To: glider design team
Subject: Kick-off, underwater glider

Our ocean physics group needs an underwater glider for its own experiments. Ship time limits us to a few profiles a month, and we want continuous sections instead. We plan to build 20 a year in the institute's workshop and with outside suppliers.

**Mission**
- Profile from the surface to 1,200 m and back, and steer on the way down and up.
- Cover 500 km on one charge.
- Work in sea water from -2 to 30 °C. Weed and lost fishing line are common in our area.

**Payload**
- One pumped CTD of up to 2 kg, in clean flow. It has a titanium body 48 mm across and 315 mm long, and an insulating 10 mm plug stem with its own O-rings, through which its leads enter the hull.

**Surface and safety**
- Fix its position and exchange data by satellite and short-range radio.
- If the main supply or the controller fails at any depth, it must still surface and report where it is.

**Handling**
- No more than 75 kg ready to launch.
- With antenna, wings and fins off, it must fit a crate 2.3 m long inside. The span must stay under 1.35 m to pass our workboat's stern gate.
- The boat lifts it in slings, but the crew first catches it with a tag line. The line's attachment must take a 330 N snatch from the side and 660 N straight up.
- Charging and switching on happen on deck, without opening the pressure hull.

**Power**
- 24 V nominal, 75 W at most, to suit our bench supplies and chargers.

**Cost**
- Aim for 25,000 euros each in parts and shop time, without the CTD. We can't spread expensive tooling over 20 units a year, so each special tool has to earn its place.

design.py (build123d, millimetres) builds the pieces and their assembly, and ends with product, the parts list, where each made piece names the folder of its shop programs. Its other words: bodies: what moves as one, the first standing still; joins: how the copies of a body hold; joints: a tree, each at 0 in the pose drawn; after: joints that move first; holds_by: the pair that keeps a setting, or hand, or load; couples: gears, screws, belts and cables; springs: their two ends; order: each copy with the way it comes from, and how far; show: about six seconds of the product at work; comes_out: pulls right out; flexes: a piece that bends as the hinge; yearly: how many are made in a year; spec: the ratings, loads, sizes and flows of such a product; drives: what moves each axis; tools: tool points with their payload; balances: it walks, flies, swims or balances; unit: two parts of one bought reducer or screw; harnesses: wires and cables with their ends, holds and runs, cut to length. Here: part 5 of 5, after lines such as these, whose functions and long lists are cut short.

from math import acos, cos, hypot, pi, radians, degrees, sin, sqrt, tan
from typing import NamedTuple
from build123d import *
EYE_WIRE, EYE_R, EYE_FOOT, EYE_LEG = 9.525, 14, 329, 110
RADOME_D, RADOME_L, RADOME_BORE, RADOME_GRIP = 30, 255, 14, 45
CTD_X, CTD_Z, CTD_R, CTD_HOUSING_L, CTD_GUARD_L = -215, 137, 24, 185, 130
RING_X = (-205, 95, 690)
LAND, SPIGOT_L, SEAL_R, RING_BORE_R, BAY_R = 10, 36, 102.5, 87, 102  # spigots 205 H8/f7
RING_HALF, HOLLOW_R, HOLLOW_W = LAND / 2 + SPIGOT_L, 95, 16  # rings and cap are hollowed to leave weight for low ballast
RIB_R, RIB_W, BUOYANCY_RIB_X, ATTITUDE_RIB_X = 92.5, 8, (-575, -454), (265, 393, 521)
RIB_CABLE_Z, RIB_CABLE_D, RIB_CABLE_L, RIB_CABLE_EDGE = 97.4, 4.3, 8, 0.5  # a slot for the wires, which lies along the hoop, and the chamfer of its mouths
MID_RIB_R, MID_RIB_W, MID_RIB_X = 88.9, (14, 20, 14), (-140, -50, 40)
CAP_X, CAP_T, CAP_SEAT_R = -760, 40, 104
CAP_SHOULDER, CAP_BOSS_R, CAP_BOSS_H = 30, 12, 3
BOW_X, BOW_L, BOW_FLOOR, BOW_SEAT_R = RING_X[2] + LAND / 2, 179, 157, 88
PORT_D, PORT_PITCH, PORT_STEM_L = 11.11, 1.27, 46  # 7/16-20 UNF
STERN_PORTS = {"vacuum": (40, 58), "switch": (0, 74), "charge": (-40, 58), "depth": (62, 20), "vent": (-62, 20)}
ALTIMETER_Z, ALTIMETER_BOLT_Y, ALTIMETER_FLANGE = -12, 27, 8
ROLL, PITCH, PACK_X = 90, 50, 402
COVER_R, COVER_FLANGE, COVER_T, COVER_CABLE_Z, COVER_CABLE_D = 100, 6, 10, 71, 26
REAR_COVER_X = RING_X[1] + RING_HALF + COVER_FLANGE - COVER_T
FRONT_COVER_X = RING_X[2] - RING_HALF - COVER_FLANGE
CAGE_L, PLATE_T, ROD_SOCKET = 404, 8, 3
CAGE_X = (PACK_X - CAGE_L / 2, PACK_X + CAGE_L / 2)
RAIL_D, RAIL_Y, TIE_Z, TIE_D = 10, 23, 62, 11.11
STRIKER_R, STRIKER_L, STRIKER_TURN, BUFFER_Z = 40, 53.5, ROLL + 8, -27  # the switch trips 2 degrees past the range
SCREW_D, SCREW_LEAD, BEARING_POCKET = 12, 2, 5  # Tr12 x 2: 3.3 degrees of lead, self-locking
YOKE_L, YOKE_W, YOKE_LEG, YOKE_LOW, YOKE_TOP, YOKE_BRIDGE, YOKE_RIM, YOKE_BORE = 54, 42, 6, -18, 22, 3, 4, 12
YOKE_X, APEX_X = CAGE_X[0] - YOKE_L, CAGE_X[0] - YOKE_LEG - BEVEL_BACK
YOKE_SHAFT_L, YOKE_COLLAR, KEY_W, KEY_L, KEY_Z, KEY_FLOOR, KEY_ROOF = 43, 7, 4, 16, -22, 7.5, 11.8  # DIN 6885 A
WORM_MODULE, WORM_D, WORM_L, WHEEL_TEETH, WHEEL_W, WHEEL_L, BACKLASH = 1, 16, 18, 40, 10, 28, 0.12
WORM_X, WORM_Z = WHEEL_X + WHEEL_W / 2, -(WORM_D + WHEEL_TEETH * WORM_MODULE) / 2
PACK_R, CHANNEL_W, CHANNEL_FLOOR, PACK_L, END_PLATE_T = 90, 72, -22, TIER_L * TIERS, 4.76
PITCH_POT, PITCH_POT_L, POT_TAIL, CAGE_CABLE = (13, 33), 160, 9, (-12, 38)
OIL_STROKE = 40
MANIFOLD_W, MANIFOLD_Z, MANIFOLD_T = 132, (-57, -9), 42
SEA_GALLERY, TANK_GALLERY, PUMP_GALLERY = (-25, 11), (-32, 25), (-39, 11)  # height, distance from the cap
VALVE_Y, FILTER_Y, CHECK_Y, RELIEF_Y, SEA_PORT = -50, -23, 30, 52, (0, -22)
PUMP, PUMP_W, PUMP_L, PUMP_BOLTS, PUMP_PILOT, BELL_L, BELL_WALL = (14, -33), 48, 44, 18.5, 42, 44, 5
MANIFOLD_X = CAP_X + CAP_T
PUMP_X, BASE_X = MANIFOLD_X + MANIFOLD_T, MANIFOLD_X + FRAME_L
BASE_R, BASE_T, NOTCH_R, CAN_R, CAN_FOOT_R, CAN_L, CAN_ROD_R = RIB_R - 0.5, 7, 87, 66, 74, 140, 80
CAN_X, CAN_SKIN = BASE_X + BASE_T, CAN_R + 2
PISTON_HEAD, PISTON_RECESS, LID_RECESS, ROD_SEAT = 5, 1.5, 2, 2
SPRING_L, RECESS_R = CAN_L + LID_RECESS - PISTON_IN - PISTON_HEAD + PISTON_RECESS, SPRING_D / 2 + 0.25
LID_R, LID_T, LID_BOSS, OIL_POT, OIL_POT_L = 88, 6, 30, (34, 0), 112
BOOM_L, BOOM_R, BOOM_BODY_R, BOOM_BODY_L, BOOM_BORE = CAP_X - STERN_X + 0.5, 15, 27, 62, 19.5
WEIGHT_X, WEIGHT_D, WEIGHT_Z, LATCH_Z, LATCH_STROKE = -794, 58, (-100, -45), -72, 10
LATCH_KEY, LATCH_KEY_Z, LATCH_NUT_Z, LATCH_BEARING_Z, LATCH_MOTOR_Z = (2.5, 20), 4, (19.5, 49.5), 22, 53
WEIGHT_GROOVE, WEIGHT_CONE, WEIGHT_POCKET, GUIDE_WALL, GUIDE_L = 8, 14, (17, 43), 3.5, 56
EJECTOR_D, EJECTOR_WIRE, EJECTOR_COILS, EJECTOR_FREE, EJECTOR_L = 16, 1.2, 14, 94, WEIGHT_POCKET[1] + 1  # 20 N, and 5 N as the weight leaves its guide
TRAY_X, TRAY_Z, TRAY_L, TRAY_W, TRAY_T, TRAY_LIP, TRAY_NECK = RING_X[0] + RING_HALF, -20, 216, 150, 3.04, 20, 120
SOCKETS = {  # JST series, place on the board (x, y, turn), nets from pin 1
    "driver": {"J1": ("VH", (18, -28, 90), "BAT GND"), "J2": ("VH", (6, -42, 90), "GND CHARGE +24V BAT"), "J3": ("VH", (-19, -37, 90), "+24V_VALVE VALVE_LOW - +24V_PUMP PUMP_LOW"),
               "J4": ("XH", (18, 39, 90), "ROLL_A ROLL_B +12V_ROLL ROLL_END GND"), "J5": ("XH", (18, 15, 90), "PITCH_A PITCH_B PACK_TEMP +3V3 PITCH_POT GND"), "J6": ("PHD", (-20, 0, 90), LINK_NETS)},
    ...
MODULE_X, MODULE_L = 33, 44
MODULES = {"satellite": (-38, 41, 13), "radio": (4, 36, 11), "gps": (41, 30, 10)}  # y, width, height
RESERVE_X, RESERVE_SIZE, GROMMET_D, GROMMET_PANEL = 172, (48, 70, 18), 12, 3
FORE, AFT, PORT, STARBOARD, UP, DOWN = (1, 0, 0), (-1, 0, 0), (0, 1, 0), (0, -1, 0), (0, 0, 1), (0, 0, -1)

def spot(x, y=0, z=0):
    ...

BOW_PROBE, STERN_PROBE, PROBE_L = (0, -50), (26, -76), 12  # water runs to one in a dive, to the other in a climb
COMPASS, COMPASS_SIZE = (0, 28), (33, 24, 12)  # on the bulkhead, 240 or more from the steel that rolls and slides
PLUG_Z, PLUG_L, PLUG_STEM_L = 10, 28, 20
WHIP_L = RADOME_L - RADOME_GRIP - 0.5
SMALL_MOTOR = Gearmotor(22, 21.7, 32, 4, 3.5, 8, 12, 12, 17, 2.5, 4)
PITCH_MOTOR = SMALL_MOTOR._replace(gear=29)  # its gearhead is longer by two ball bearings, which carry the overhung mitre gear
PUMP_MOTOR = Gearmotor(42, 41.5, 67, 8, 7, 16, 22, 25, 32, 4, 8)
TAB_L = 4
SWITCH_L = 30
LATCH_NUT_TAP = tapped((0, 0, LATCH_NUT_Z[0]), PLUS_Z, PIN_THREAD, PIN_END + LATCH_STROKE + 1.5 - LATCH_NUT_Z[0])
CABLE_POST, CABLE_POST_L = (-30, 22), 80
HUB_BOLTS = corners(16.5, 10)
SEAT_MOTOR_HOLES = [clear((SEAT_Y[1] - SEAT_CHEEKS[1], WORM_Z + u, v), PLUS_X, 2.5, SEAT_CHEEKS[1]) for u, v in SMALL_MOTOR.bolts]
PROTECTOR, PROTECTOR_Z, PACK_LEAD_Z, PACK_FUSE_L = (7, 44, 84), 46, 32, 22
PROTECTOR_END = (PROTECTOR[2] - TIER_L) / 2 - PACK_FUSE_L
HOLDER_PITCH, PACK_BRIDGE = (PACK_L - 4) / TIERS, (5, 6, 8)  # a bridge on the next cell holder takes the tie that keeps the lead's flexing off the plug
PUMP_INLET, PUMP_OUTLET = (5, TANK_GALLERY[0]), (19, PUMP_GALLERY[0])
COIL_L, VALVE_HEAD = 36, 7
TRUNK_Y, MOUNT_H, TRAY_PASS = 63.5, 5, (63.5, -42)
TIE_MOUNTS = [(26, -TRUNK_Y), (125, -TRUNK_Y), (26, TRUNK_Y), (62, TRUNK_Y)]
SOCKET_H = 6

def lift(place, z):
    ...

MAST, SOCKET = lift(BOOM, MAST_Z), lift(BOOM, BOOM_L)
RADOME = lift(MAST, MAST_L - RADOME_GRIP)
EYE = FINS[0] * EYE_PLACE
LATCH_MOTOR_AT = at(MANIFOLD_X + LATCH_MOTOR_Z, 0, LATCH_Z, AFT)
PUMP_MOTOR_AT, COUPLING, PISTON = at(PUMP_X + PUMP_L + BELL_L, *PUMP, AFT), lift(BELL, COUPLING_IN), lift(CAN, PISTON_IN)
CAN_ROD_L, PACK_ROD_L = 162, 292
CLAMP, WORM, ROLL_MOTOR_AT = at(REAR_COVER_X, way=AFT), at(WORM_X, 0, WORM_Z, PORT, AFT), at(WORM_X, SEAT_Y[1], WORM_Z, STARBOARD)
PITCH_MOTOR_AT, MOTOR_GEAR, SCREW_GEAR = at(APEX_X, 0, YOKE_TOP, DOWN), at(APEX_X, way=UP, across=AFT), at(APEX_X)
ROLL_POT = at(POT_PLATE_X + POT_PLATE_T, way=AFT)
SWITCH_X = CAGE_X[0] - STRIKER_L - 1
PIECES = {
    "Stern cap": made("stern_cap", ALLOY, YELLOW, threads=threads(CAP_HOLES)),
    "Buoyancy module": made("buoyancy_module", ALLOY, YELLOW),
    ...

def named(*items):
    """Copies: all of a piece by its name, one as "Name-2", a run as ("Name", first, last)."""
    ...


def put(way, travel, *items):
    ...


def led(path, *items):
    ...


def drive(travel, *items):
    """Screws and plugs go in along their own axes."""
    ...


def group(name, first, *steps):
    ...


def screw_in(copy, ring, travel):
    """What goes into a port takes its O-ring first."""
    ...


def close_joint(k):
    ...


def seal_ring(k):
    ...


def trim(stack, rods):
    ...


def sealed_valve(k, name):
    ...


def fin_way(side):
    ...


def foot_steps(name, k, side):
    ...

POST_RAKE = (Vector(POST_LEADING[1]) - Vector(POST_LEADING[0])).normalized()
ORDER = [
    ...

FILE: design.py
    *[sealed_valve(k, name) for k, name in enumerate(("Solenoid valve", "Relief valve", "Check valve"), 1)],
    group("valve block", ["Manifold"], *drive(10, ("Screw plug", 1, 5)), put(DOWN, 30, "@check valve"), put(FORE, 30, "@relief valve"), put(FORE, 30, "@solenoid valve"), *drive(10, "Oil filter"), *drive(4, "Port O-ring")),
    put(FORE, 60, "@valve block"), *drive(52, "Manifold screw"),
    put(FORE, 50, "Pump", "Pump shaft"), *drive(52, ("Pump screw", 1, 2)), put(FORE, 20, "Coupling"), *drive(8, "Coupling screw-1"),
    group("pump drive", ["Bell housing"], put(FORE, 25, "Pump motor", "Pump motor shaft"), *drive(55, "Pump motor screw")),
    put(FORE, 45, "@pump drive"), *drive(52, ("Pump screw", 3, 4)), *drive(25, "Coupling screw-2"),
    *drive(40, "Frame rod"), put(FORE, 12, "Oil pipe"),
    group("follower", ["Can lid"], *drive(12, "Guide bush"), put(FORE, 100, "Oil potentiometer", "Oil potentiometer rod"), put(AFT, 80, "Piston rod"), put(AFT, 95, "Piston spring"),
          put(AFT, 50, "Piston"), *drive(12, "Oil rod screw"), put(AFT, 100, "Guide can"), put(AFT, 75, "Inner bladder"), put(AFT, 50, "Bladder disc"), put(AFT, 50, "Bonded seal"), *drive(65, "Piston screw")),
    group("base", ["Reservoir base"], *drive(10, "Pipe fitting", "Screw plug-6")),
    put(FORE, 40, "@base"), *drive(27, "Frame screw"), put(FORE, 12, "@follower"), *drive(CAN_ROD_L, "Can rod"), *drive(12, "Can nut"),
    group("bladder", ["Outer bladder"], put(FORE, 14, "Wide band clamp"), put(AFT, 14, "Narrow band clamp")),
    put(AFT, 220, "@bladder"),
    group("buoyancy hull", ["Buoyancy module"], put(AFT, 170, "Ring frame-1"), put(FORE, 260, "Ring frame-2")),
    put(FORE, 560, "@buoyancy hull"), *close_joint(0),

    group("electronics", ["Joint ring-1"], *seal_ring(1), put(FORE, 10, "Tray"), *drive(14, "Tray screw"),
          put(UP, 10, "Satellite modem", "Radio modem", "GPS receiver"), *drive(10, "Module screw"), *drive(10, "Standoff", "Tie mount", "Grommet-1"),
          put(DOWN, 20, "Reserve battery"), put(DOWN, 30, "Reserve holder"), *drive(10, "Holder screw"),
          put(UP, 30, "Controller board", "Driver board"), put(DOWN, 30, "Release board"), *drive(8, "Board screw")),
    put(FORE, 60, "@electronics"), *close_joint(1),
    put(FORE, 260, "Mid module"), *close_joint(2),
    put(UP, 10, "CTD saddle"), *drive(40, "Saddle screw"),
    group("CTD", ["CTD housing", "CTD stem", "CTD guard"], put(DOWN, 20, "CTD O-ring-1"), put(DOWN, 20, "CTD O-ring-2")), put(UP, 60, "@CTD"), put(UP, 30, "CTD strap"), *drive(15, "Strap screw"),

    group("rear plate", ["Rear cage plate"], put(FORE, 10, "Pitch potentiometer", "Pitch potentiometer rod"), *drive(10, "Buffer-1", "Grommet-2")),
    group("pitch drive", ["Yoke"], put(UP, 15, "Pitch gearmotor", "Pitch gearmotor shaft"), *drive(45, ("Gearmotor screw", 1, 4)), put(DOWN, 40, "Motor bevel gear"), *drive(25, "Set screw-2"), put(UP, 15, "Key")),
    group("rear support", ["Rear cover"], *drive(12, "Stop pin"), put(AFT, 10, "Rear bearing outer ring", "Rear bearing inner ring"), put(AFT, 5, "Bearing clamp"), *drive(10, "Clamp screw", "Cable post"), put(AFT, 16, "Roll switch"), *drive(20, "Lock nut-1")),
    group("worm shaft", ["Worm"], put(PORT, 8, "Hub bearing outer ring", "Hub bearing inner ring")),
    group("roll drive", ["Motor seat"], put(PORT, 15, "Gearmotor-1", "Gearmotor shaft-1"), *[led([[0, -14, 0], [30 * (1 if hole.at[2] > 0 else -1), 0, 0]], f"Cheek screw-{k + 1}") for k, hole in enumerate(SEAT_MOTOR_HOLES)],
          put(STARBOARD, 45, "@worm shaft"), *drive(15, "Set screw-1"), put(STARBOARD, 16, "Worm bearing outer ring", "Worm bearing inner ring"), *drive(10, "Flange screw", "Worm nut")),
    group("attitude unit", ["Lead screw", "Lead nut"], put(AFT, 235, "Nut block"), *drive(12, ("Carriage screw", 1, 2)), put(AFT, 165, "Slider block-1"), put(FORE, 150, "Slider block-2"),
          put(AFT, 32, ("Ball bush", 1, 2)), put(FORE, 32, ("Ball bush", 3, 4)), put(DOWN, 10, "Mounting plate"), *drive(16, "Block screw"),
          put(UP, 15, "Potentiometer lug"), *drive(12, ("Carriage screw", 3, 4)), put(FORE, 300, "Rail"),
          put(AFT, 90, "Pack end plate-1"), *drive(18, ("End plate screw", 1, 4)), put(AFT, 310, "@rear plate"), *drive(12, "Carriage screw-5"),
          put(FORE, 345, "Battery pack"), put(FORE, 75, "Pack end plate-2"), *drive(18, ("End plate screw", 5, 8)), *drive(PACK_ROD_L, "Pack rod"), *drive(10, "Pack nut"),
          put(FORE, 10, "Tie rod"), put(FORE, 15, "Front cage plate"), *drive(8, "Buffer-2"), *drive(18, "Cage screw"),
          put(AFT, 25, "Screw bearing outer ring-1", "Screw bearing inner ring-1"), put(FORE, 10, "Screw bearing outer ring-2", "Screw bearing inner ring-2"),
          *drive(15, "Lock nut-2"), put(AFT, 12, "Screw bevel gear"), *drive(8, "Set screw-3"), put(FORE, 10, "Stub shaft"), *drive(14, ("Hub screw", 5, 8)),
          put(AFT, 25, "@pitch drive"), *[led([[-14, 0, 0], [0, 2 * y, 0]], f"Hub screw-{k + 1}") for k, (y, _) in enumerate(HUB_BOLTS)], *drive(10, "Striker"),
          put(AFT, 50, "@rear support"), put(AFT, 40, "Worm wheel"), put(AFT, 10, "Retaining cap"), led([[-2, 0, 0], [0, 0, -10], [-40, 0, 0]], "@roll drive"), *drive(37, "Seat screw"),
          put(AFT, 45, "Joint ring-2"), *drive(18, ("Cover screw", 1, 6)), *seal_ring(2), *trim(2, "Rear trim rod")),
    group("front support", ["Front cover"], put(FORE, 12, "Front bearing outer ring", "Front bearing inner ring"), *drive(8, "Potentiometer post"),
          put(FORE, 40, "Joint ring-3"), *drive(18, ("Cover screw", 7, 12)), *seal_ring(3), *trim(1, "Front trim rod")),
    group("roll sensor", ["Potentiometer plate"], put(FORE, 22, "Roll potentiometer", "Roll potentiometer shaft"), *drive(20, "Roll potentiometer nut")),
    group("attitude bay", ["Attitude module"], put(AFT, 310, "Ring frame-4"), put(AFT, 180, "Ring frame-3"), put(FORE, 180, "Ring frame-5"),
          put(AFT, 570, "@attitude unit"), *close_joint(4), put(FORE, 55, "@front support"), *close_joint(5),
          put(FORE, 85, "@roll sensor"), *drive(8, "Post screw"), led([[0, 0, 30], [90, 0, 0]], "Set screw-4")),
    put(FORE, 45, "@attitude bay"), *close_joint(3),

    group("sounder", ["Altimeter"], put(AFT, 14, "Face O-ring-7")),
    group("bow", ["Bow module"], put(FORE, 14, "@sounder"), *drive(18, "Altimeter screw"), *drive(BOW_FLOOR + 10, "Compass", "Leak probe-2"), *drive(BOW_FLOOR + 10, "Compass screw"),
          *drive(14, "Anode-2"), *drive(22, "Anode screw-2")),
    put(FORE, 155, "@bow"), *close_joint(6), *screw_in("Vacuum plug-1", 1, 14),

    put(FORE, 100, "Nose fairing"), *drive(18, "Nose screw"),
    put(AFT, 75, "Fin post"), *drive(22, "Pinch screw"),
    group("upper tail", ["Upper stern fairing"], *drive(10, "Tail insert", "Hatch insert"), *foot_steps("Fin collar", 1, 1)),
    group("lower tail", ["Lower stern fairing"], *foot_steps("Fin shoe", 2, -1), put(fin_way(-1), 75, "Fin"), *drive(14, "Fin screw")),
    put((POST_RAKE.X, 0, POST_RAKE.Y), 170, "@upper tail"), put(DOWN, 120, "@lower tail"), *drive(14, "Stern screw"), *drive(50, "Tail screw"),
    group("eye", ["Fin cap"], put(fin_way(1), 35, "Recovery eye"), *drive(22, "Eye screw")),
    put(UP, 40, "Upper fin"), *drive(16, "Upper fin screw"), put(fin_way(1), 35, "@eye"), *drive(16, "Fin cap screw"),
    put(PORT, 10, "Wing bracket-1"), put(STARBOARD, 10, "Wing bracket-2"), *drive(22, "Bracket screw"), put(UP, 10, "Wing"), *drive(18, "Wing screw"),
    group("antenna", ["Mast"], put(FORE, 260, "Mast ferrule"), *drive(8, "Mast key"), put(AFT, 800, "Mast socket"),
          put(AFT, 50, "Radome"), put(AFT, WHIP_L + 5, "Antenna head"), put(FORE, 25, "Antenna plug")),
    put(AFT, 250, "@antenna"), *drive(8, "Socket screw"),
    led([[-16, 0, 0], [0, 10, 70]], "Dummy plug"), led([[-16, 0, 0], [0, 0, 60]], "Switching plug"), put(UP, 30, "Hatch"), *drive(14, "Hatch screw"),
]

# ---------------------------------------------------------------- Wiring
# +24V    battery pack, 25.2 V (29.4 V full), 4.5 A at most, through its own 6.3 A time-lag fuse, its plug and the switching plug under the hatch, which cuts every drive.
#         Each branch has a quick fuse on the driver board: pump 4 A, pitch and roll 1.5 A, valve 0.5 A, 5 V converter 1.5 A, 12 V converter 0.5 A
# CHARGE  29.4 V, 4 A, from the small port through a 6.3 A fuse and an ideal diode straight to the pack
# +12V    converter on the driver board, 0.1 A: the pump's gate driver; CTD, altimeter and roll switch, each through a current-limited switch on the controller
# +5V     3 A converter on the driver board, 0.8 A and 2.1 A in a satellite burst: controller; switched there for the modems and the GPS receiver
# +3V3    regulator on the controller, 0.05 A: processor, memory, compass, depth and vacuum sensors, three potentiometers
# RESERVE reserve battery, 12 V (9.5 V cold, under load), 1.2 A at most: release board and latch motor
# BEACON  the reserve, switched on once the weight is dropped: by "Heartbeat" and "Link" it feeds the 5 V converter, so that the glider reports its position without the pack
# Pump motor 2.8 A: driver Q2; valve 0.21 A: driver Q1; both by "Stern power". Latch motor 0.45 A (0.7 A peak): release U3, by "Latch".
# Pitch motor 0.23 A (0.43 A peak): driver U2, with its potentiometer, the battery and its thermistor by "Cradle". Roll motor likewise: U3, with its switch by "Roll".
# Depth, oil level and stern leak probe: the controller, by "Stern sensors". "Bow" goes on as "Roll angle", "Altimeter" and "Bow sensors" (compass, leak probe). CTD and radios: its serial ports.
# A leak, a lost vacuum or a hot battery ends the dive and drops the weight.
def plug(board, ref, **more):
    return {"board": f"{board.title()} board-1", "ref": ref, **more}


def lead(copy, place, out, **more):
    return {"on": copy, "by": "lead", "at": spot(*place), "out": out, **more}


def port_cups(copy, name):
    """Solder cups at the end of a stem, inside the stern cap."""
    return lead(copy, (STEM_X, *STERN_PORTS[name]), FORE, by="solder", pitch=3, row=UP)


def lugs(copy, place, points, out):
    return {"on": copy, "by": "solder", "at": list((place * Pos(0, *points[0][1:])).position), "out": out, "pins": {str(k + 1): list((place * Pos(p)).position) for k, p in enumerate(points)}}


def motor_tabs(copy, place, m, out):
    return lugs(copy, place, [(s * m.d / 3, 0, 1 - m.gear - m.can - TAB_L) for s in (1, -1)], out)


def tie(copy, *place, along=FORE, **more):
    return {"tie": copy, "at": spot(*place), "along": along, **more}


def tape(copy, *place, along=FORE, **more):
    return {"by": "tape", "on": copy, "at": spot(*place), "along": along, **more}


def mounted(k, d):
    x, y = TIE_MOUNTS[k - 1]
    return tie(f"Tie mount-{k}", TRAY_X + x, y, TRAY_Z + MOUNT_H + d / 2, after=TRAY_IN)


def on_can(u, v, d):
    """Two strips of tape on the guide can, on the side that (u, v) points to."""
    r = (CAN_SKIN + d / 2) / hypot(u, v)
    return {f"can {k}": tape("Guide can-1", CAN_X + x, u * r, v * r) for k, x in enumerate((40, 100), 1)}


def wires(board, ref, pins, end, size, amps):
    """From a board's socket to pins 1, 2, ... of the other end."""
    nets = [SOCKETS[board][ref][2].split()[pin - 1] for pin in pins]
    colours = ["black" if net == "GND" else "red" if net[0] == "+" or net in ("BAT", "CHARGE", "RESERVE", "BEACON") else ("white", "yellow", "blue", "green")[pin % 4] for net, pin in zip(nets, pins)]
    return [[net, f"{ref}.{pin}", f"{end}.{k}", f"{size} {colour}", amps] for k, (net, pin, colour) in enumerate(zip(nets, pins, colours), 1)]


def inline(name, out, **more):
    """A half of one of the pairs at the bow harness's front end."""
    pins, y, depth = BOW_PAIRS[name]
    return {"on": "Joint ring-3", "by": f"JST SM {len(pins)}", "at": spot(726, y, RING_BORE_R - depth), "out": out, "row": PORT, "mates": f"Bow.{name}" if out == FORE else f"{name}.joint", **more}


def onward(name, end, amps, part=slice(None)):
    """Wires of the bow harness that go on from a pair."""
    pins = BOW_PAIRS[name][0]
    return [[net, f"joint.{pins.index(pin) + 1}", *rest] for pin, (net, _, *rest) in zip(pins[part], wires("controller", "J6", pins[part], end, SIGNAL, amps))]


def radio_harnesses(name, copy, ref, lane, tail):
    y, _, height = MODULES[name]
    x, z = TRAY_X + MODULE_X, TRAY_Z + height / 2 + 1
    return [{"name": f"{name.title()} data", "after": TRAY_DONE,
             "ends": {ref: plug("controller", ref, keyed="by its length"), "unit": {"on": copy, "by": "JST PH 4", "at": spot(x, y, TRAY_Z + height + SOCKET_H), "out": UP, "row": PORT, "keyed": "by its length"}},
             "runs": [[ref, 60, "unit"]], "wires": wires("controller", ref, range(1, 5), "unit", "AWG26", 0.5)},
            {"name": f"{name.title()} aerial", "after": CAN_DONE,
             "ends": {"stem": lead("Antenna connector-1", (STEM_X - CAP_BOSS_H, lane, 0), FORE),
                      "unit": {"on": copy, "by": "SMA", "at": spot(x - MODULE_L / 2 - 6, y, z), "out": AFT, "keyed": "coloured sleeve", "after": TRAY_IN}},
             "holds": {"block": tape("Manifold-1", PUMP_X - 8, 2 * lane, MANIFOLD_Z[1] + 0.9), "bell": tape("Bell housing-1", PUMP_X + PUMP_L + BELL_L - 6, 2 * lane + 4, MANIFOLD_Z[1] + 0.9),
                       **on_can(2 * lane, CAN_SKIN, 1.8)},
             "runs": [["stem", 34, "block", 91, "bell", 218, spot(BASE_X - 10, 2 * lane, NOTCH_R - 5), "can 1", 61, "can 2",
                       tail, spot(LID_X + 10, 2 * lane, NOTCH_R - 5), spot(-215, y + 6 * lane, z + 25), "unit"]],
             "cables": [{"kind": "coax RG178", "d": 1.8, "from": "stem", "to": "unit", "amps": 0.1}]}]

TRAY_DONE, TRAY_IN, CAN_DONE, CRADLE_DONE = "Board screw-12", "@electronics", "Can nut-1", "Cover screw-1"
CRADLE_IN, FRONT_IN, POT_IN, BAY_DONE = "@attitude unit", "@front support", "@roll sensor", "Set screw-4"  # the bay's four plugs have slack to go on while it lies 100 mm off
STEM_X, WHIP_X, BULKHEAD_X = CAP_X + PORT_STEM_L, lift(RADOME, RADOME_L - WHIP_L).position.X, BOW_X + BOW_FLOOR
LID_X = CAN_X + CAN_L + LID_T
PACK_SOCKET = (PACK_X + PROTECTOR_END + PACK_FUSE_L, (PROTECTOR[0] - CHANNEL_W) / 2, PACK_LEAD_Z)
RIB_PITCH = ATTITUDE_RIB_X[1] - ATTITUDE_RIB_X[0]
ROOF_HOLDS = {f"roof {k + 1}": tape("Attitude module-1", ATTITUDE_RIB_X[0] + (k - 0.5) * RIB_PITCH, 0, BAY_R - 2.1, by="glue") for k in range(len(ATTITUDE_RIB_X) + 1)}
SIGNAL = "AWG28 PTFE"
BOW_PAIRS = {"Roll angle": ((9, 10, 11), -26, 11), "Bow sensors": ((5, 6, 7, 8, 12, 13), 0, 6), "Altimeter": ((1, 2, 3, 4), 26, 11)}  # inline pairs: pins of the controller's J6, y, depth under the ring's bore

HARNESSES = [
    {"name": "Stern power", "after": CAN_DONE,
     "ends": {"switch": port_cups("Bulkhead connector-1", "switch"), "charge": port_cups("Charge connector-1", "charge"),
              "valve": lead("Solenoid valve-1", (PUMP_X + VALVE_HEAD + COIL_L + 6, VALVE_Y, SEA_GALLERY[0]), FORE), "pump": motor_tabs("Pump motor-1", PUMP_MOTOR_AT, PUMP_MOTOR, UP),
              "J2": plug("driver", "J2", after=TRAY_IN), "J3": plug("driver", "J3", after=TRAY_IN)},
     "holds": {"aft": tie("Frame rod-2", -650, -68, 34), "fore": tie("Frame rod-2", -530, -68, 33.5), "base": {"at": spot(BASE_X - 4, 3 - NOTCH_R), "along": FORE},
               **on_can(-1, 0, 7.4), "tray": mounted(1, 7.4), "split": mounted(2, 7.4)},
     "runs": [["switch", 105, "aft"], ["charge", 95, "aft"], ["aft", 125, "fore"], ["valve", 125, "fore"], ["fore", 85, "base"], ["pump", 150, spot(-482, -5, 10), spot(-486, -65, 0), "base"],
              {"via": ["base", 60, "can 1", 61, "can 2", 225, spot(LID_X, 3 - NOTCH_R), "tray", 100, "split"], "cover": "braid"},
              ["split", 110, spot(-5, -66, 15), spot(-9, -48, 32), "J3"], ["split", 125, spot(14, -68, 10), spot(16, -54, 32), "J2"]],
     "wires": [*wires("driver", "J2", (3, 4), "switch", "AWG20 silicone", 4.5), *wires("driver", "J2", (2, 1), "charge", "AWG20 silicone", 4),
               *wires("driver", "J3", (1, 2), "valve", "AWG22 silicone", 0.21), *wires("driver", "J3", (4, 5), "pump", "AWG20 silicone", 2.8)]},
    {"name": "Stern sensors", "after": CAN_DONE,
     "ends": {"depth": port_cups("Pressure sensor-1", "depth"), "oil": lead("Oil potentiometer-1", (LID_X + OIL_POT_L, *OIL_POT), FORE),
              "leak": lead("Leak probe-1", (MANIFOLD_X + PROBE_L, *STERN_PROBE), FORE), "J7": plug("controller", "J7", after=TRAY_IN)},
     "holds": {"aft": tie("Frame rod-1", -650, 68, 36), "fore": tie("Frame rod-1", -530, 68, 36), **on_can(1, 0, 2),
               "pot": tie("Oil potentiometer-1", LID_X + OIL_POT_L - 15, OIL_POT[0] + 7.7, 0), "tray": mounted(3, 3), "board": mounted(4, 3)},
     "runs": [{"via": ["depth", 95, "aft", 125, "fore", 145, spot(BASE_X, NOTCH_R - 4), "can 1", 61, "can 2", 155, spot(LID_X, NOTCH_R - 5), "pot", 79, spot(TRAY_X, 58, -6), "tray"], "cover": "twisted"},
              ["leak", 185, spot(-685, 36, -62), spot(-685, 74, -50), spot(-680, 76, 10), "aft"], ["oil", 70, "tray"], ["tray", 37, "board", 75, spot(-74, 66, 0), spot(-70, 58, 14), "J7"]],
     "wires": [*wires("controller", "J7", (1, 2, 3), "depth", "AWG26", 0.01), *wires("controller", "J7", (4, 5, 6), "oil", "AWG26", 0.01), *wires("controller", "J7", (7, 8), "leak", "AWG26", 0.01)]},
    {"name": "Latch", "after": CAN_DONE,
     "ends": {"motor": motor_tabs("Latch motor-1", LATCH_MOTOR_AT, SMALL_MOTOR, FORE), "J2": plug("release", "J2", after=TRAY_IN)},
     "holds": {"rod": tie("Frame rod-4", -555, 40.5, -65), **on_can(0, -1, 3.4), "ring": tape("Joint ring-1", RING_X[0] - HOLLOW_W, 50, -69, after=TRAY_IN)},
     "runs": [["motor", 75, "rod", 170, spot(BASE_X - 30, 0, -NOTCH_R - 1), spot(CAN_X, 0, 2 - NOTCH_R), "can 1", 61, "can 2", 158, spot(LID_X, 0, 5 - NOTCH_R), "ring", 162, spot(TRAY_X, 32, -62), "J2"]],
     "wires": wires("release", "J2", (1, 3), "motor", "AWG22 silicone", 0.45)},
    *radio_harnesses("satellite", "Satellite modem-1", "J2", -2.5, 240),
    *radio_harnesses("radio", "Radio modem-1", "J3", 0, 230),
    *radio_harnesses("gps", "GPS receiver-1", "J4", 2.5, 245),
    {"name": "Antenna lead", "after": "Antenna head-1",
     "ends": {"head": lead("Antenna head-1", (WHIP_X, 0, 0), FORE), "plug": lead("Antenna plug-1", (MAST.position.X - PLUG_STEM_L, 0, 0), AFT, by="solder")},  # and potted, once the lead is through the mast
     "runs": [["head", 1015, "plug"]], "cables": [{"kind": "three coax in a water-blocked polyurethane jacket", "d": 5.5, "from": "head", "to": "plug", "amps": 0.1}]},
    {"name": "Link", "after": TRAY_DONE, "ends": {"J1": plug("controller", "J1"), "J6": plug("driver", "J6")}, "runs": [["J1", 39, "J6"]], "wires": wires("controller", "J1", range(1, 19), "J6", "AWG26", 0.8)},
    {"name": "Heartbeat", "after": TRAY_DONE, "ends": {"J8": plug("controller", "J8", fitted_in_place=True), "J3": plug("release", "J3")},
     "runs": [{"via": ["J8", 145, spot(-93, -50, 12), spot(TRAY_X + TRAY_PASS[0] - 2, TRAY_PASS[1], TRAY_Z), spot(-88, -34, -58), "J3"], "cover": "sleeve"}],
     "wires": [wire for wire in wires("controller", "J8", range(1, 7), "J3", "AWG26", 0.5) if wire[0] != "-"]},
    {"name": "Reserve", "after": TRAY_DONE,
     "ends": {"cells": lead("Reserve battery-1", (TRAY_X + RESERVE_X - RESERVE_SIZE[0] / 2, 0, TRAY_Z - TRAY_T - RESERVE_SIZE[2] / 2), AFT), "J1": plug("release", "J1")},
     "runs": [["cells", 55, spot(-40, 0, -58), "J1"]], "wires": wires("release", "J1", (1, 2), "cells", "AWG22 silicone", 0.7)},
    {"name": "CTD", "after": "Strap screw-1", "ends": {"ctd": lead("CTD stem-1", (MID_RIB_X[1], 0, MID_RIB_R - 2), DOWN), "J5": plug("controller", "J5")},
     "runs": [{"via": ["ctd", 105, "J5"], "cover": "twisted"}], "wires": wires("controller", "J5", (1, 3, 4, 5), "ctd", "AWG26", 0.02)},
    {"name": "Roll", "after": CRADLE_DONE,
     "ends": {"motor": motor_tabs("Gearmotor-1", ROLL_MOTOR_AT, SMALL_MOTOR, UP), "switch": lead("Roll switch-1", (SWITCH_X - SWITCH_L, 0, STRIKER_R), AFT), "J4": plug("driver", "J4", after=BAY_DONE)},
     "holds": {"ring": tape("Joint ring-2", 72, 68, 51)},
     "runs": [["motor", 105, "ring"], ["switch", 95, "ring"], ["ring", 175, spot(22, 58, 58), spot(-5, 45, 50), "J4"]],
     "wires": [*wires("driver", "J4", (1, 2), "motor", "AWG26", 0.23), *wires("driver", "J4", (3, 4, 5), "switch", "AWG26", 0.01)]},
    {"name": "Cradle", "after": CRADLE_DONE,
     "ends": {"pack": {"on": "Battery pack-1", "by": "MR30", "at": spot(*PACK_SOCKET), "out": FORE, "row": UP, "after": "Trim nut-3"},  # plugged last: the harness is threaded and housed dead
              "motor": motor_tabs("Pitch gearmotor-1", PITCH_MOTOR_AT, PITCH_MOTOR, STARBOARD),
              "pot": lead("Pitch potentiometer-1", (CAGE_X[0] + PLATE_T - POT_TAIL, *PITCH_POT), AFT, by="solder", pitch=2.5, row=UP),
              **{ref: plug("driver", ref, fitted_in_place=True, after=BAY_DONE) for ref in ("J1", "J5")}},
     "holds": {"wall": tie("Battery pack-1", PACK_X + HOLDER_PITCH, PACK_BRIDGE[0] + 2 - CHANNEL_W / 2, PACK_LEAD_Z, after="Trim nut-3"),
               "loop": tie("Tie rod-1", PACK_X, -8, TIE_Z), "rod": tie("Tie rod-1", 270, -8, TIE_Z), "neck": tape("Pitch gearmotor-1", APEX_X, -13.6, CAGE_CABLE[1]),
               "yoke": tie("Yoke-1", YOKE_X + YOKE_LEG + 6, -17, 0, along=PORT), "post": tie("Cable post-1", REAR_COVER_X - CABLE_POST_L + 6, CABLE_POST[0] + 4.6, CABLE_POST[1] - 3.2)},
     "runs": [["pack", 49, "wall"], {"via": ["wall", 190, spot(PACK_X + 116, -18, 47), "loop"], "cover": "braid"}, ["loop", 140, "rod", 105, spot(CAGE_X[0] + PLATE_T, *CAGE_CABLE), "neck"],
              ["motor", 82, spot(188, -24, 68), spot(193, -19, 45), "neck"], ["pot", 40, spot(194, 0, 36), "neck"],
              {"via": ["neck", 63, spot(165, -31, 18), "yoke", 125, spot(YOKE_X), spot(YOKE_X - YOKE_SHAFT_L), "post"], "cover": "braid"},
              ["post", 150, spot(25, -20, 62), spot(-2, -24, 50), "J1"], ["post", 160, spot(25, -8, 64), spot(0, 6, 52), "J5"]],
     "wires": [*wires("driver", "J1", (1, 2), "pack", "AWG20 silicone", 4.5), ["PACK_TEMP", "J5.3", "pack.3", "AWG22 silicone green", 0.01],
               *wires("driver", "J5", (1, 2), "motor", "AWG26 silicone", 0.23), *wires("driver", "J5", (4, 5, 6), "pot", "AWG28 silicone", 0.01)]},
    {"name": "Bow", "after": "Ring frame-5",
     "ends": {"J6": plug("controller", "J6", fitted_in_place=True, after=BAY_DONE),
              **{name: inline(name, AFT, fitted_in_place=True) for name in BOW_PAIRS}},
     "holds": {"ring": tape("Joint ring-2", 72, 0, RING_BORE_R - 2.2, after=CRADLE_IN), "front": tape("Joint ring-3", 676, 0, RING_BORE_R - 2.2, after=FRONT_IN), **ROOF_HOLDS,
               "over motor": tape("Attitude module-1", APEX_X - PITCH_MOTOR.d / 3, 0, BAY_R - 2.1, by="glue")},  # it keeps the wires out of the pitch motor's swing
     "runs": [{"via": ["J6", 245, spot(-50, 34, 68), spot(0, 20, 78), "ring", 108, spot(REAR_COVER_X + 5, 0, COVER_CABLE_Z + 9), "over motor", 31, "roof 1"], "cover": "sleeve"},
              *[{"via": [f"roof {k}", RIB_PITCH + 0.5, spot(x, 0, RIB_CABLE_Z), f"roof {k + 1}"], "cover": "shrink"} for k, x in enumerate(ATTITUDE_RIB_X, 1)],
              {"via": [[*ROOF_HOLDS][-1], 100, spot(FRONT_COVER_X + 5, 0, COVER_CABLE_Z + 9), "front"], "cover": "sleeve"}, *[["front", 52 if y else 40, name] for name, (_, y, _) in BOW_PAIRS.items()]],
     "wires": [wire for name, (pins, *_) in BOW_PAIRS.items() for wire in wires("controller", "J6", pins, name, SIGNAL, 0.05)]},
    {"name": "Roll angle", "after": "Roll potentiometer nut-1",
     "ends": {"pot": lugs("Roll potentiometer-1", ROLL_POT, [(x, 16.5, -3.8) for x in (-5, 0, 5)], FORE), "joint": inline("Roll angle", FORE, after=POT_IN)},
     "runs": [{"via": ["pot", 140, spot(755, -12, 40), "joint"], "cover": "twisted"}], "wires": onward("Roll angle", "pot", 0.01)},
    {"name": "Bow sensors", "after": "Anode screw-2",  # this lead and the altimeter's are plugged with the bow 120 mm off the spigot's end, and lie in a loop once it is shut
     "ends": {"leak": lead("Leak probe-2", (BULKHEAD_X - PROBE_L, *BOW_PROBE), AFT), "joint": inline("Bow sensors", FORE),
              "compass": {"on": "Compass-1", "by": "JST PH 4", "at": spot(BULKHEAD_X - COMPASS_SIZE[2] - SOCKET_H, *COMPASS), "out": AFT, "row": UP}},
     "holds": {"floor": tape("Bow module-1", BULKHEAD_X - 1.5, -36, 10, along=UP)},
     "runs": [["leak", 85, "floor"], ["compass", 90, spot(BULKHEAD_X - 25, -22, -8), "floor"], {"via": ["floor", 290, spot(815, -45, 60), spot(800, -70, 0), spot(775, -40, 10), spot(770, -10, 70), "joint"], "cover": "sleeve"}],
     "wires": [*onward("Bow sensors", "compass", 0.02, slice(4)), *onward("Bow sensors", "leak", 0.01, slice(4, None))]},
    {"name": "Altimeter", "after": "Anode screw-2",
     "ends": {"stem": lead("Altimeter-1", (BOW_X + BOW_L - 12, 0, ALTIMETER_Z), AFT), "joint": inline("Altimeter", FORE, fitted_in_place=True)},
     "holds": {"floor": tape("Bow module-1", BULKHEAD_X - 1.2, 36, 10, along=UP)},
     "runs": [{"via": ["stem", 60, "floor", 280, spot(815, 45, 60), spot(800, 70, 0), spot(775, 45, 10), spot(770, 30, 65), "joint"], "cover": "twisted"}], "wires": onward("Altimeter", "stem", 0.05)},
]

product = {
    "name": "Sea-Wing underwater glider",
    "yearly": 20,
    "pieces": PIECES,
    "bodies": {
        "hull": ["Stern cap-1"],
        "cradle": named("Yoke", "Stub shaft", "Hub screw", "Key", "Worm wheel", "Retaining cap", "Rear bearing inner ring", "Front bearing inner ring", "Striker", "Rear cage plate", "Front cage plate", "Cage screw",
                        "Buffer", "Grommet-2", "Rail", "Tie rod", "Screw bearing outer ring", "Pitch gearmotor", ("Gearmotor screw", 1, 4), "Pitch potentiometer", "Roll potentiometer shaft", "Set screw-4"),
        "battery": named("Battery pack", "Pack end plate", "End plate screw", "Pack rod", "Pack nut", "Mounting plate", "Block screw", "Slider block", "Ball bush", "Nut block", "Lead nut", "Carriage screw",
                         "Potentiometer lug", "Pitch potentiometer rod"),
        "worm": named("Worm", "Worm nut", "Gearmotor shaft-1", "Set screw-1", "Worm bearing inner ring", "Hub bearing inner ring"),
        "lead screw": named("Lead screw", "Screw bearing inner ring", "Lock nut-2", "Screw bevel gear", "Set screw-3"),
        "pitch pinion": named("Motor bevel gear", "Pitch gearmotor shaft", "Set screw-2"),
        "pump rotor": named("Pump shaft", "Coupling", "Coupling screw", "Pump motor shaft"),
        "piston": named("Piston", "Piston rod", "Bladder disc", "Bonded seal", "Piston screw", "Oil potentiometer rod", "Oil rod screw"),
        "latch": named("Latch pin", "Pin O-ring"),
        "latch nut": named("Latch nut", "Latch bearing inner ring", "Latch circlip", "Latch motor shaft", "Set screw-5"),
        "weight": named("Drop weight"),
    },
    "joins": [
        ["Mast ferrule-1", "Mast-1", "glue"], ["Radome-1", "Mast-1", "glue"], ["Antenna head-1", "Radome-1", "glue"], ["Antenna plug-1", "Mast-1", "glue"],
        *[[frame, "Buoyancy module-1" if k < len(BUOYANCY_RIB_X) else "Attitude module-1", "glue"] for k, frame in enumerate(named("Ring frame"))],
        ["Mast key-1", "Mast-1", "press"], ["Mast bush-1", "Stern boom-1", "press"], ["Fin post-1", "Stern boom-1", "clamp"], ["Recovery eye-1", "Fin cap-1", "glue"],
        ["Latch key-1", "Latch housing-1", "press"], ["Latch circlip-1", "Latch nut-1", "snap"], *[[pin, "Rear cover-1", "press"] for pin in named("Stop pin")], ["Hub bearing inner ring-1", "Worm-1", "press"],
        ["Oil pipe-1", "Oil filter-1", "crimp"], ["Oil pipe-1", "Pipe fitting-1", "crimp"],  # ferrules that a nut swages on, and that undo
        ["Wide band clamp-1", "Outer bladder-1", "clamp"], ["Narrow band clamp-1", "Outer bladder-1", "clamp"],
        ["Outer bladder-1", "Stern boom-1", "crimp"],  # its necks are squeezed on by the two clamps, whose ears are crimped
        ["Front bearing outer ring-1", "Front cover-1", "glue"], *[[f"Ball bush-{k + 1}", f"Slider block-{k // 2 + 1}", "glue"] for k in range(4)],  # retaining compound
        *[[bush, "Can lid-1", "press"] for bush in named("Guide bush")], ["Grommet-1", "Tray-1", "snap"], ["Grommet-2", "Rear cage plate-1", "snap"],
        *[[insert, "Upper stern fairing-1", "press"] for insert in named("Tail insert", "Hatch insert")],  # knurled, and melted in
        *[[strap, "CTD housing-1" if x < CTD_X + CTD_HOUSING_L else "CTD guard-1", "clamp"] for strap, x in zip(named("CTD strap"), MID_RIB_X[::2])],
    ],
    "joints": [
        {"name": "roll", "type": "hinge", "on": "hull", "moves": "cradle", "at": spot(REAR_COVER_X), "axis": FORE, "range": [-ROLL, ROLL]},
        {"name": "pitch", "type": "slide", "on": "cradle", "moves": "battery", "at": spot(PACK_X), "axis": FORE, "range": [-PITCH, PITCH]},
        {"name": "buoyancy", "type": "slide", "on": "hull", "moves": "piston", "at": spot(CAN_X + CAN_L), "axis": AFT, "range": [-OIL_STROKE, OIL_STROKE], "flexes": "Inner bladder-1"},
        {"name": "pump", "type": "hinge", "on": "hull", "moves": "pump rotor", "at": spot(PUMP_X + PUMP_L, *PUMP), "axis": FORE},
        {"name": "worm", "type": "hinge", "on": "hull", "moves": "worm", "at": spot(WORM_X, 0, WORM_Z), "axis": PORT},
        {"name": "lead screw", "type": "hinge", "on": "cradle", "moves": "lead screw", "at": spot(CAGE_X[0]), "axis": FORE},
        {"name": "pitch pinion", "type": "hinge", "on": "cradle", "moves": "pitch pinion", "at": spot(APEX_X, 0, YOKE_TOP), "axis": UP},
        {"name": "latch", "type": "slide", "on": "hull", "moves": "latch", "at": spot(CAP_X, 0, LATCH_Z), "axis": FORE, "range": [0, LATCH_STROKE]},
        {"name": "latch nut", "type": "hinge", "on": "hull", "moves": "latch nut", "at": spot(MANIFOLD_X + LATCH_BEARING_Z, 0, LATCH_Z), "axis": FORE},
        {"name": "drop", "type": "slide", "on": "hull", "moves": "weight", "at": spot(WEIGHT_X, 0, LATCH_Z), "axis": DOWN, "range": [0, 150], "after": {"latch": LATCH_STROKE}, "comes_out": True,
         "holds_by": ["Latch pin-1", "Drop weight-1"]},
    ],
    "couples": [
        {"follows": "worm", "drive": "roll", "ratio": -WHEEL_TEETH, "between": ["Worm-1", "Worm wheel-1"]},
        {"follows": "lead screw", "drive": "pitch", "ratio": -360 / SCREW_LEAD, "between": ["Lead screw-1", "Lead nut-1"], "unit": True},
        {"follows": "pitch pinion", "drive": "lead screw", "ratio": -1, "between": ["Motor bevel gear-1", "Screw bevel gear-1"]},
        {"follows": "latch nut", "drive": "latch", "ratio": -360 / LATCH_NUT_TAP.pitch, "between": ["Latch nut-1", "Latch pin-1"]},
    ],
    "springs": [{"copy": "Piston spring-1", "from": ["hull", spot(CAN_X + CAN_L + LID_RECESS)], "to": ["piston", spot(CAN_X + CAN_L + LID_RECESS - SPRING_L)]},
                {"copy": "Ejector spring-1", "from": ["hull", spot(WEIGHT_X, 0, WEIGHT_Z[1] - WEIGHT_POCKET[1] + EJECTOR_L)], "to": ["weight", spot(WEIGHT_X, 0, WEIGHT_Z[1] - WEIGHT_POCKET[1])]}],
    "drives": [
        {"joint": "roll", "by": ["Gearmotor-1", "Gearmotor shaft-1"], "rated": 3, "peak": 5.6, "speed": 13.5},  # 0.25 N m x 40 x 0.3
        {"joint": "pitch", "by": ["Pitch gearmotor-1", "Pitch gearmotor shaft-1"], "rated": 200, "peak": 370, "speed": 3},  # 0.25 N m on 2 mm of lead x 0.26
        {"joint": "pump", "by": ["Pump motor-1", "Pump motor shaft-1"], "rated": 0.8, "peak": 1, "speed": 2520},  # 12.1 MPa asks 0.72 N m
        # No motor of its own: the pump draws 2 mL/s out, and 0.3 bar of hull vacuum on 125 cm2, less the spring, lets it back through the valve
        {"joint": "buoyancy", "by": ["Inner bladder-1", "Piston-1"], "rated": 315, "peak": 315, "speed": 0.16},
        {"joint": "latch", "by": ["Latch motor-1", "Latch motor shaft-1"], "rated": 350, "peak": 550, "speed": 1.2},  # 0.25 N m on 0.8 mm of lead x 0.18
    ],
    "tools": [{"on": "CTD guard-1", "at": spot(CTD_X + CTD_HOUSING_L, 0, CTD_Z), "payload_kg": 2}],
    "balances": True,
    "harnesses": HARNESSES,
    "order": ORDER,
    "show": [
        {"move": {"buoyancy": -OIL_STROKE, "pitch": PITCH}, "seconds": 1.2},
        {"move": {"roll": 60}, "seconds": 0.8},
        {"move": {"roll": -60}, "seconds": 1.2},
        {"move": {"roll": 0, "pump": 1440, "buoyancy": OIL_STROKE, "pitch": -PITCH}, "seconds": 1.6},
        {"move": {"latch": LATCH_STROKE}, "seconds": 0.6},
        {"move": {"drop": 150}, "seconds": 0.9},
    ],
    "spec": {"size": [3050, 1200, None], "grams": 65000, "volts": 24, "watts": 75, "ip": 68,
             "loads": [{"on": "Recovery eye-1", "newtons": newtons, "way": way, "at": list((EYE * Pos(0, EYE_LEG + EYE_R)).position)} for newtons, way in ((330, PORT), (660, UP))],  # a tag line's snatch; the glider's weight
             "flows": [{"of": "oil", "bar": 0.3, "in": spot(CAN_X + 10), "out": spot(PUMP_X + 5, *PUMP_INLET), "bore": 3},  # inner bladder to the pump
                       {"of": "oil", "bar": 121, "in": spot(PUMP_X + 5, *PUMP_OUTLET), "out": spot(CAP_X - BOOM_BODY_L + 5, *SEA_PORT), "bore": 2}]},  # pump to the outer bladder
}
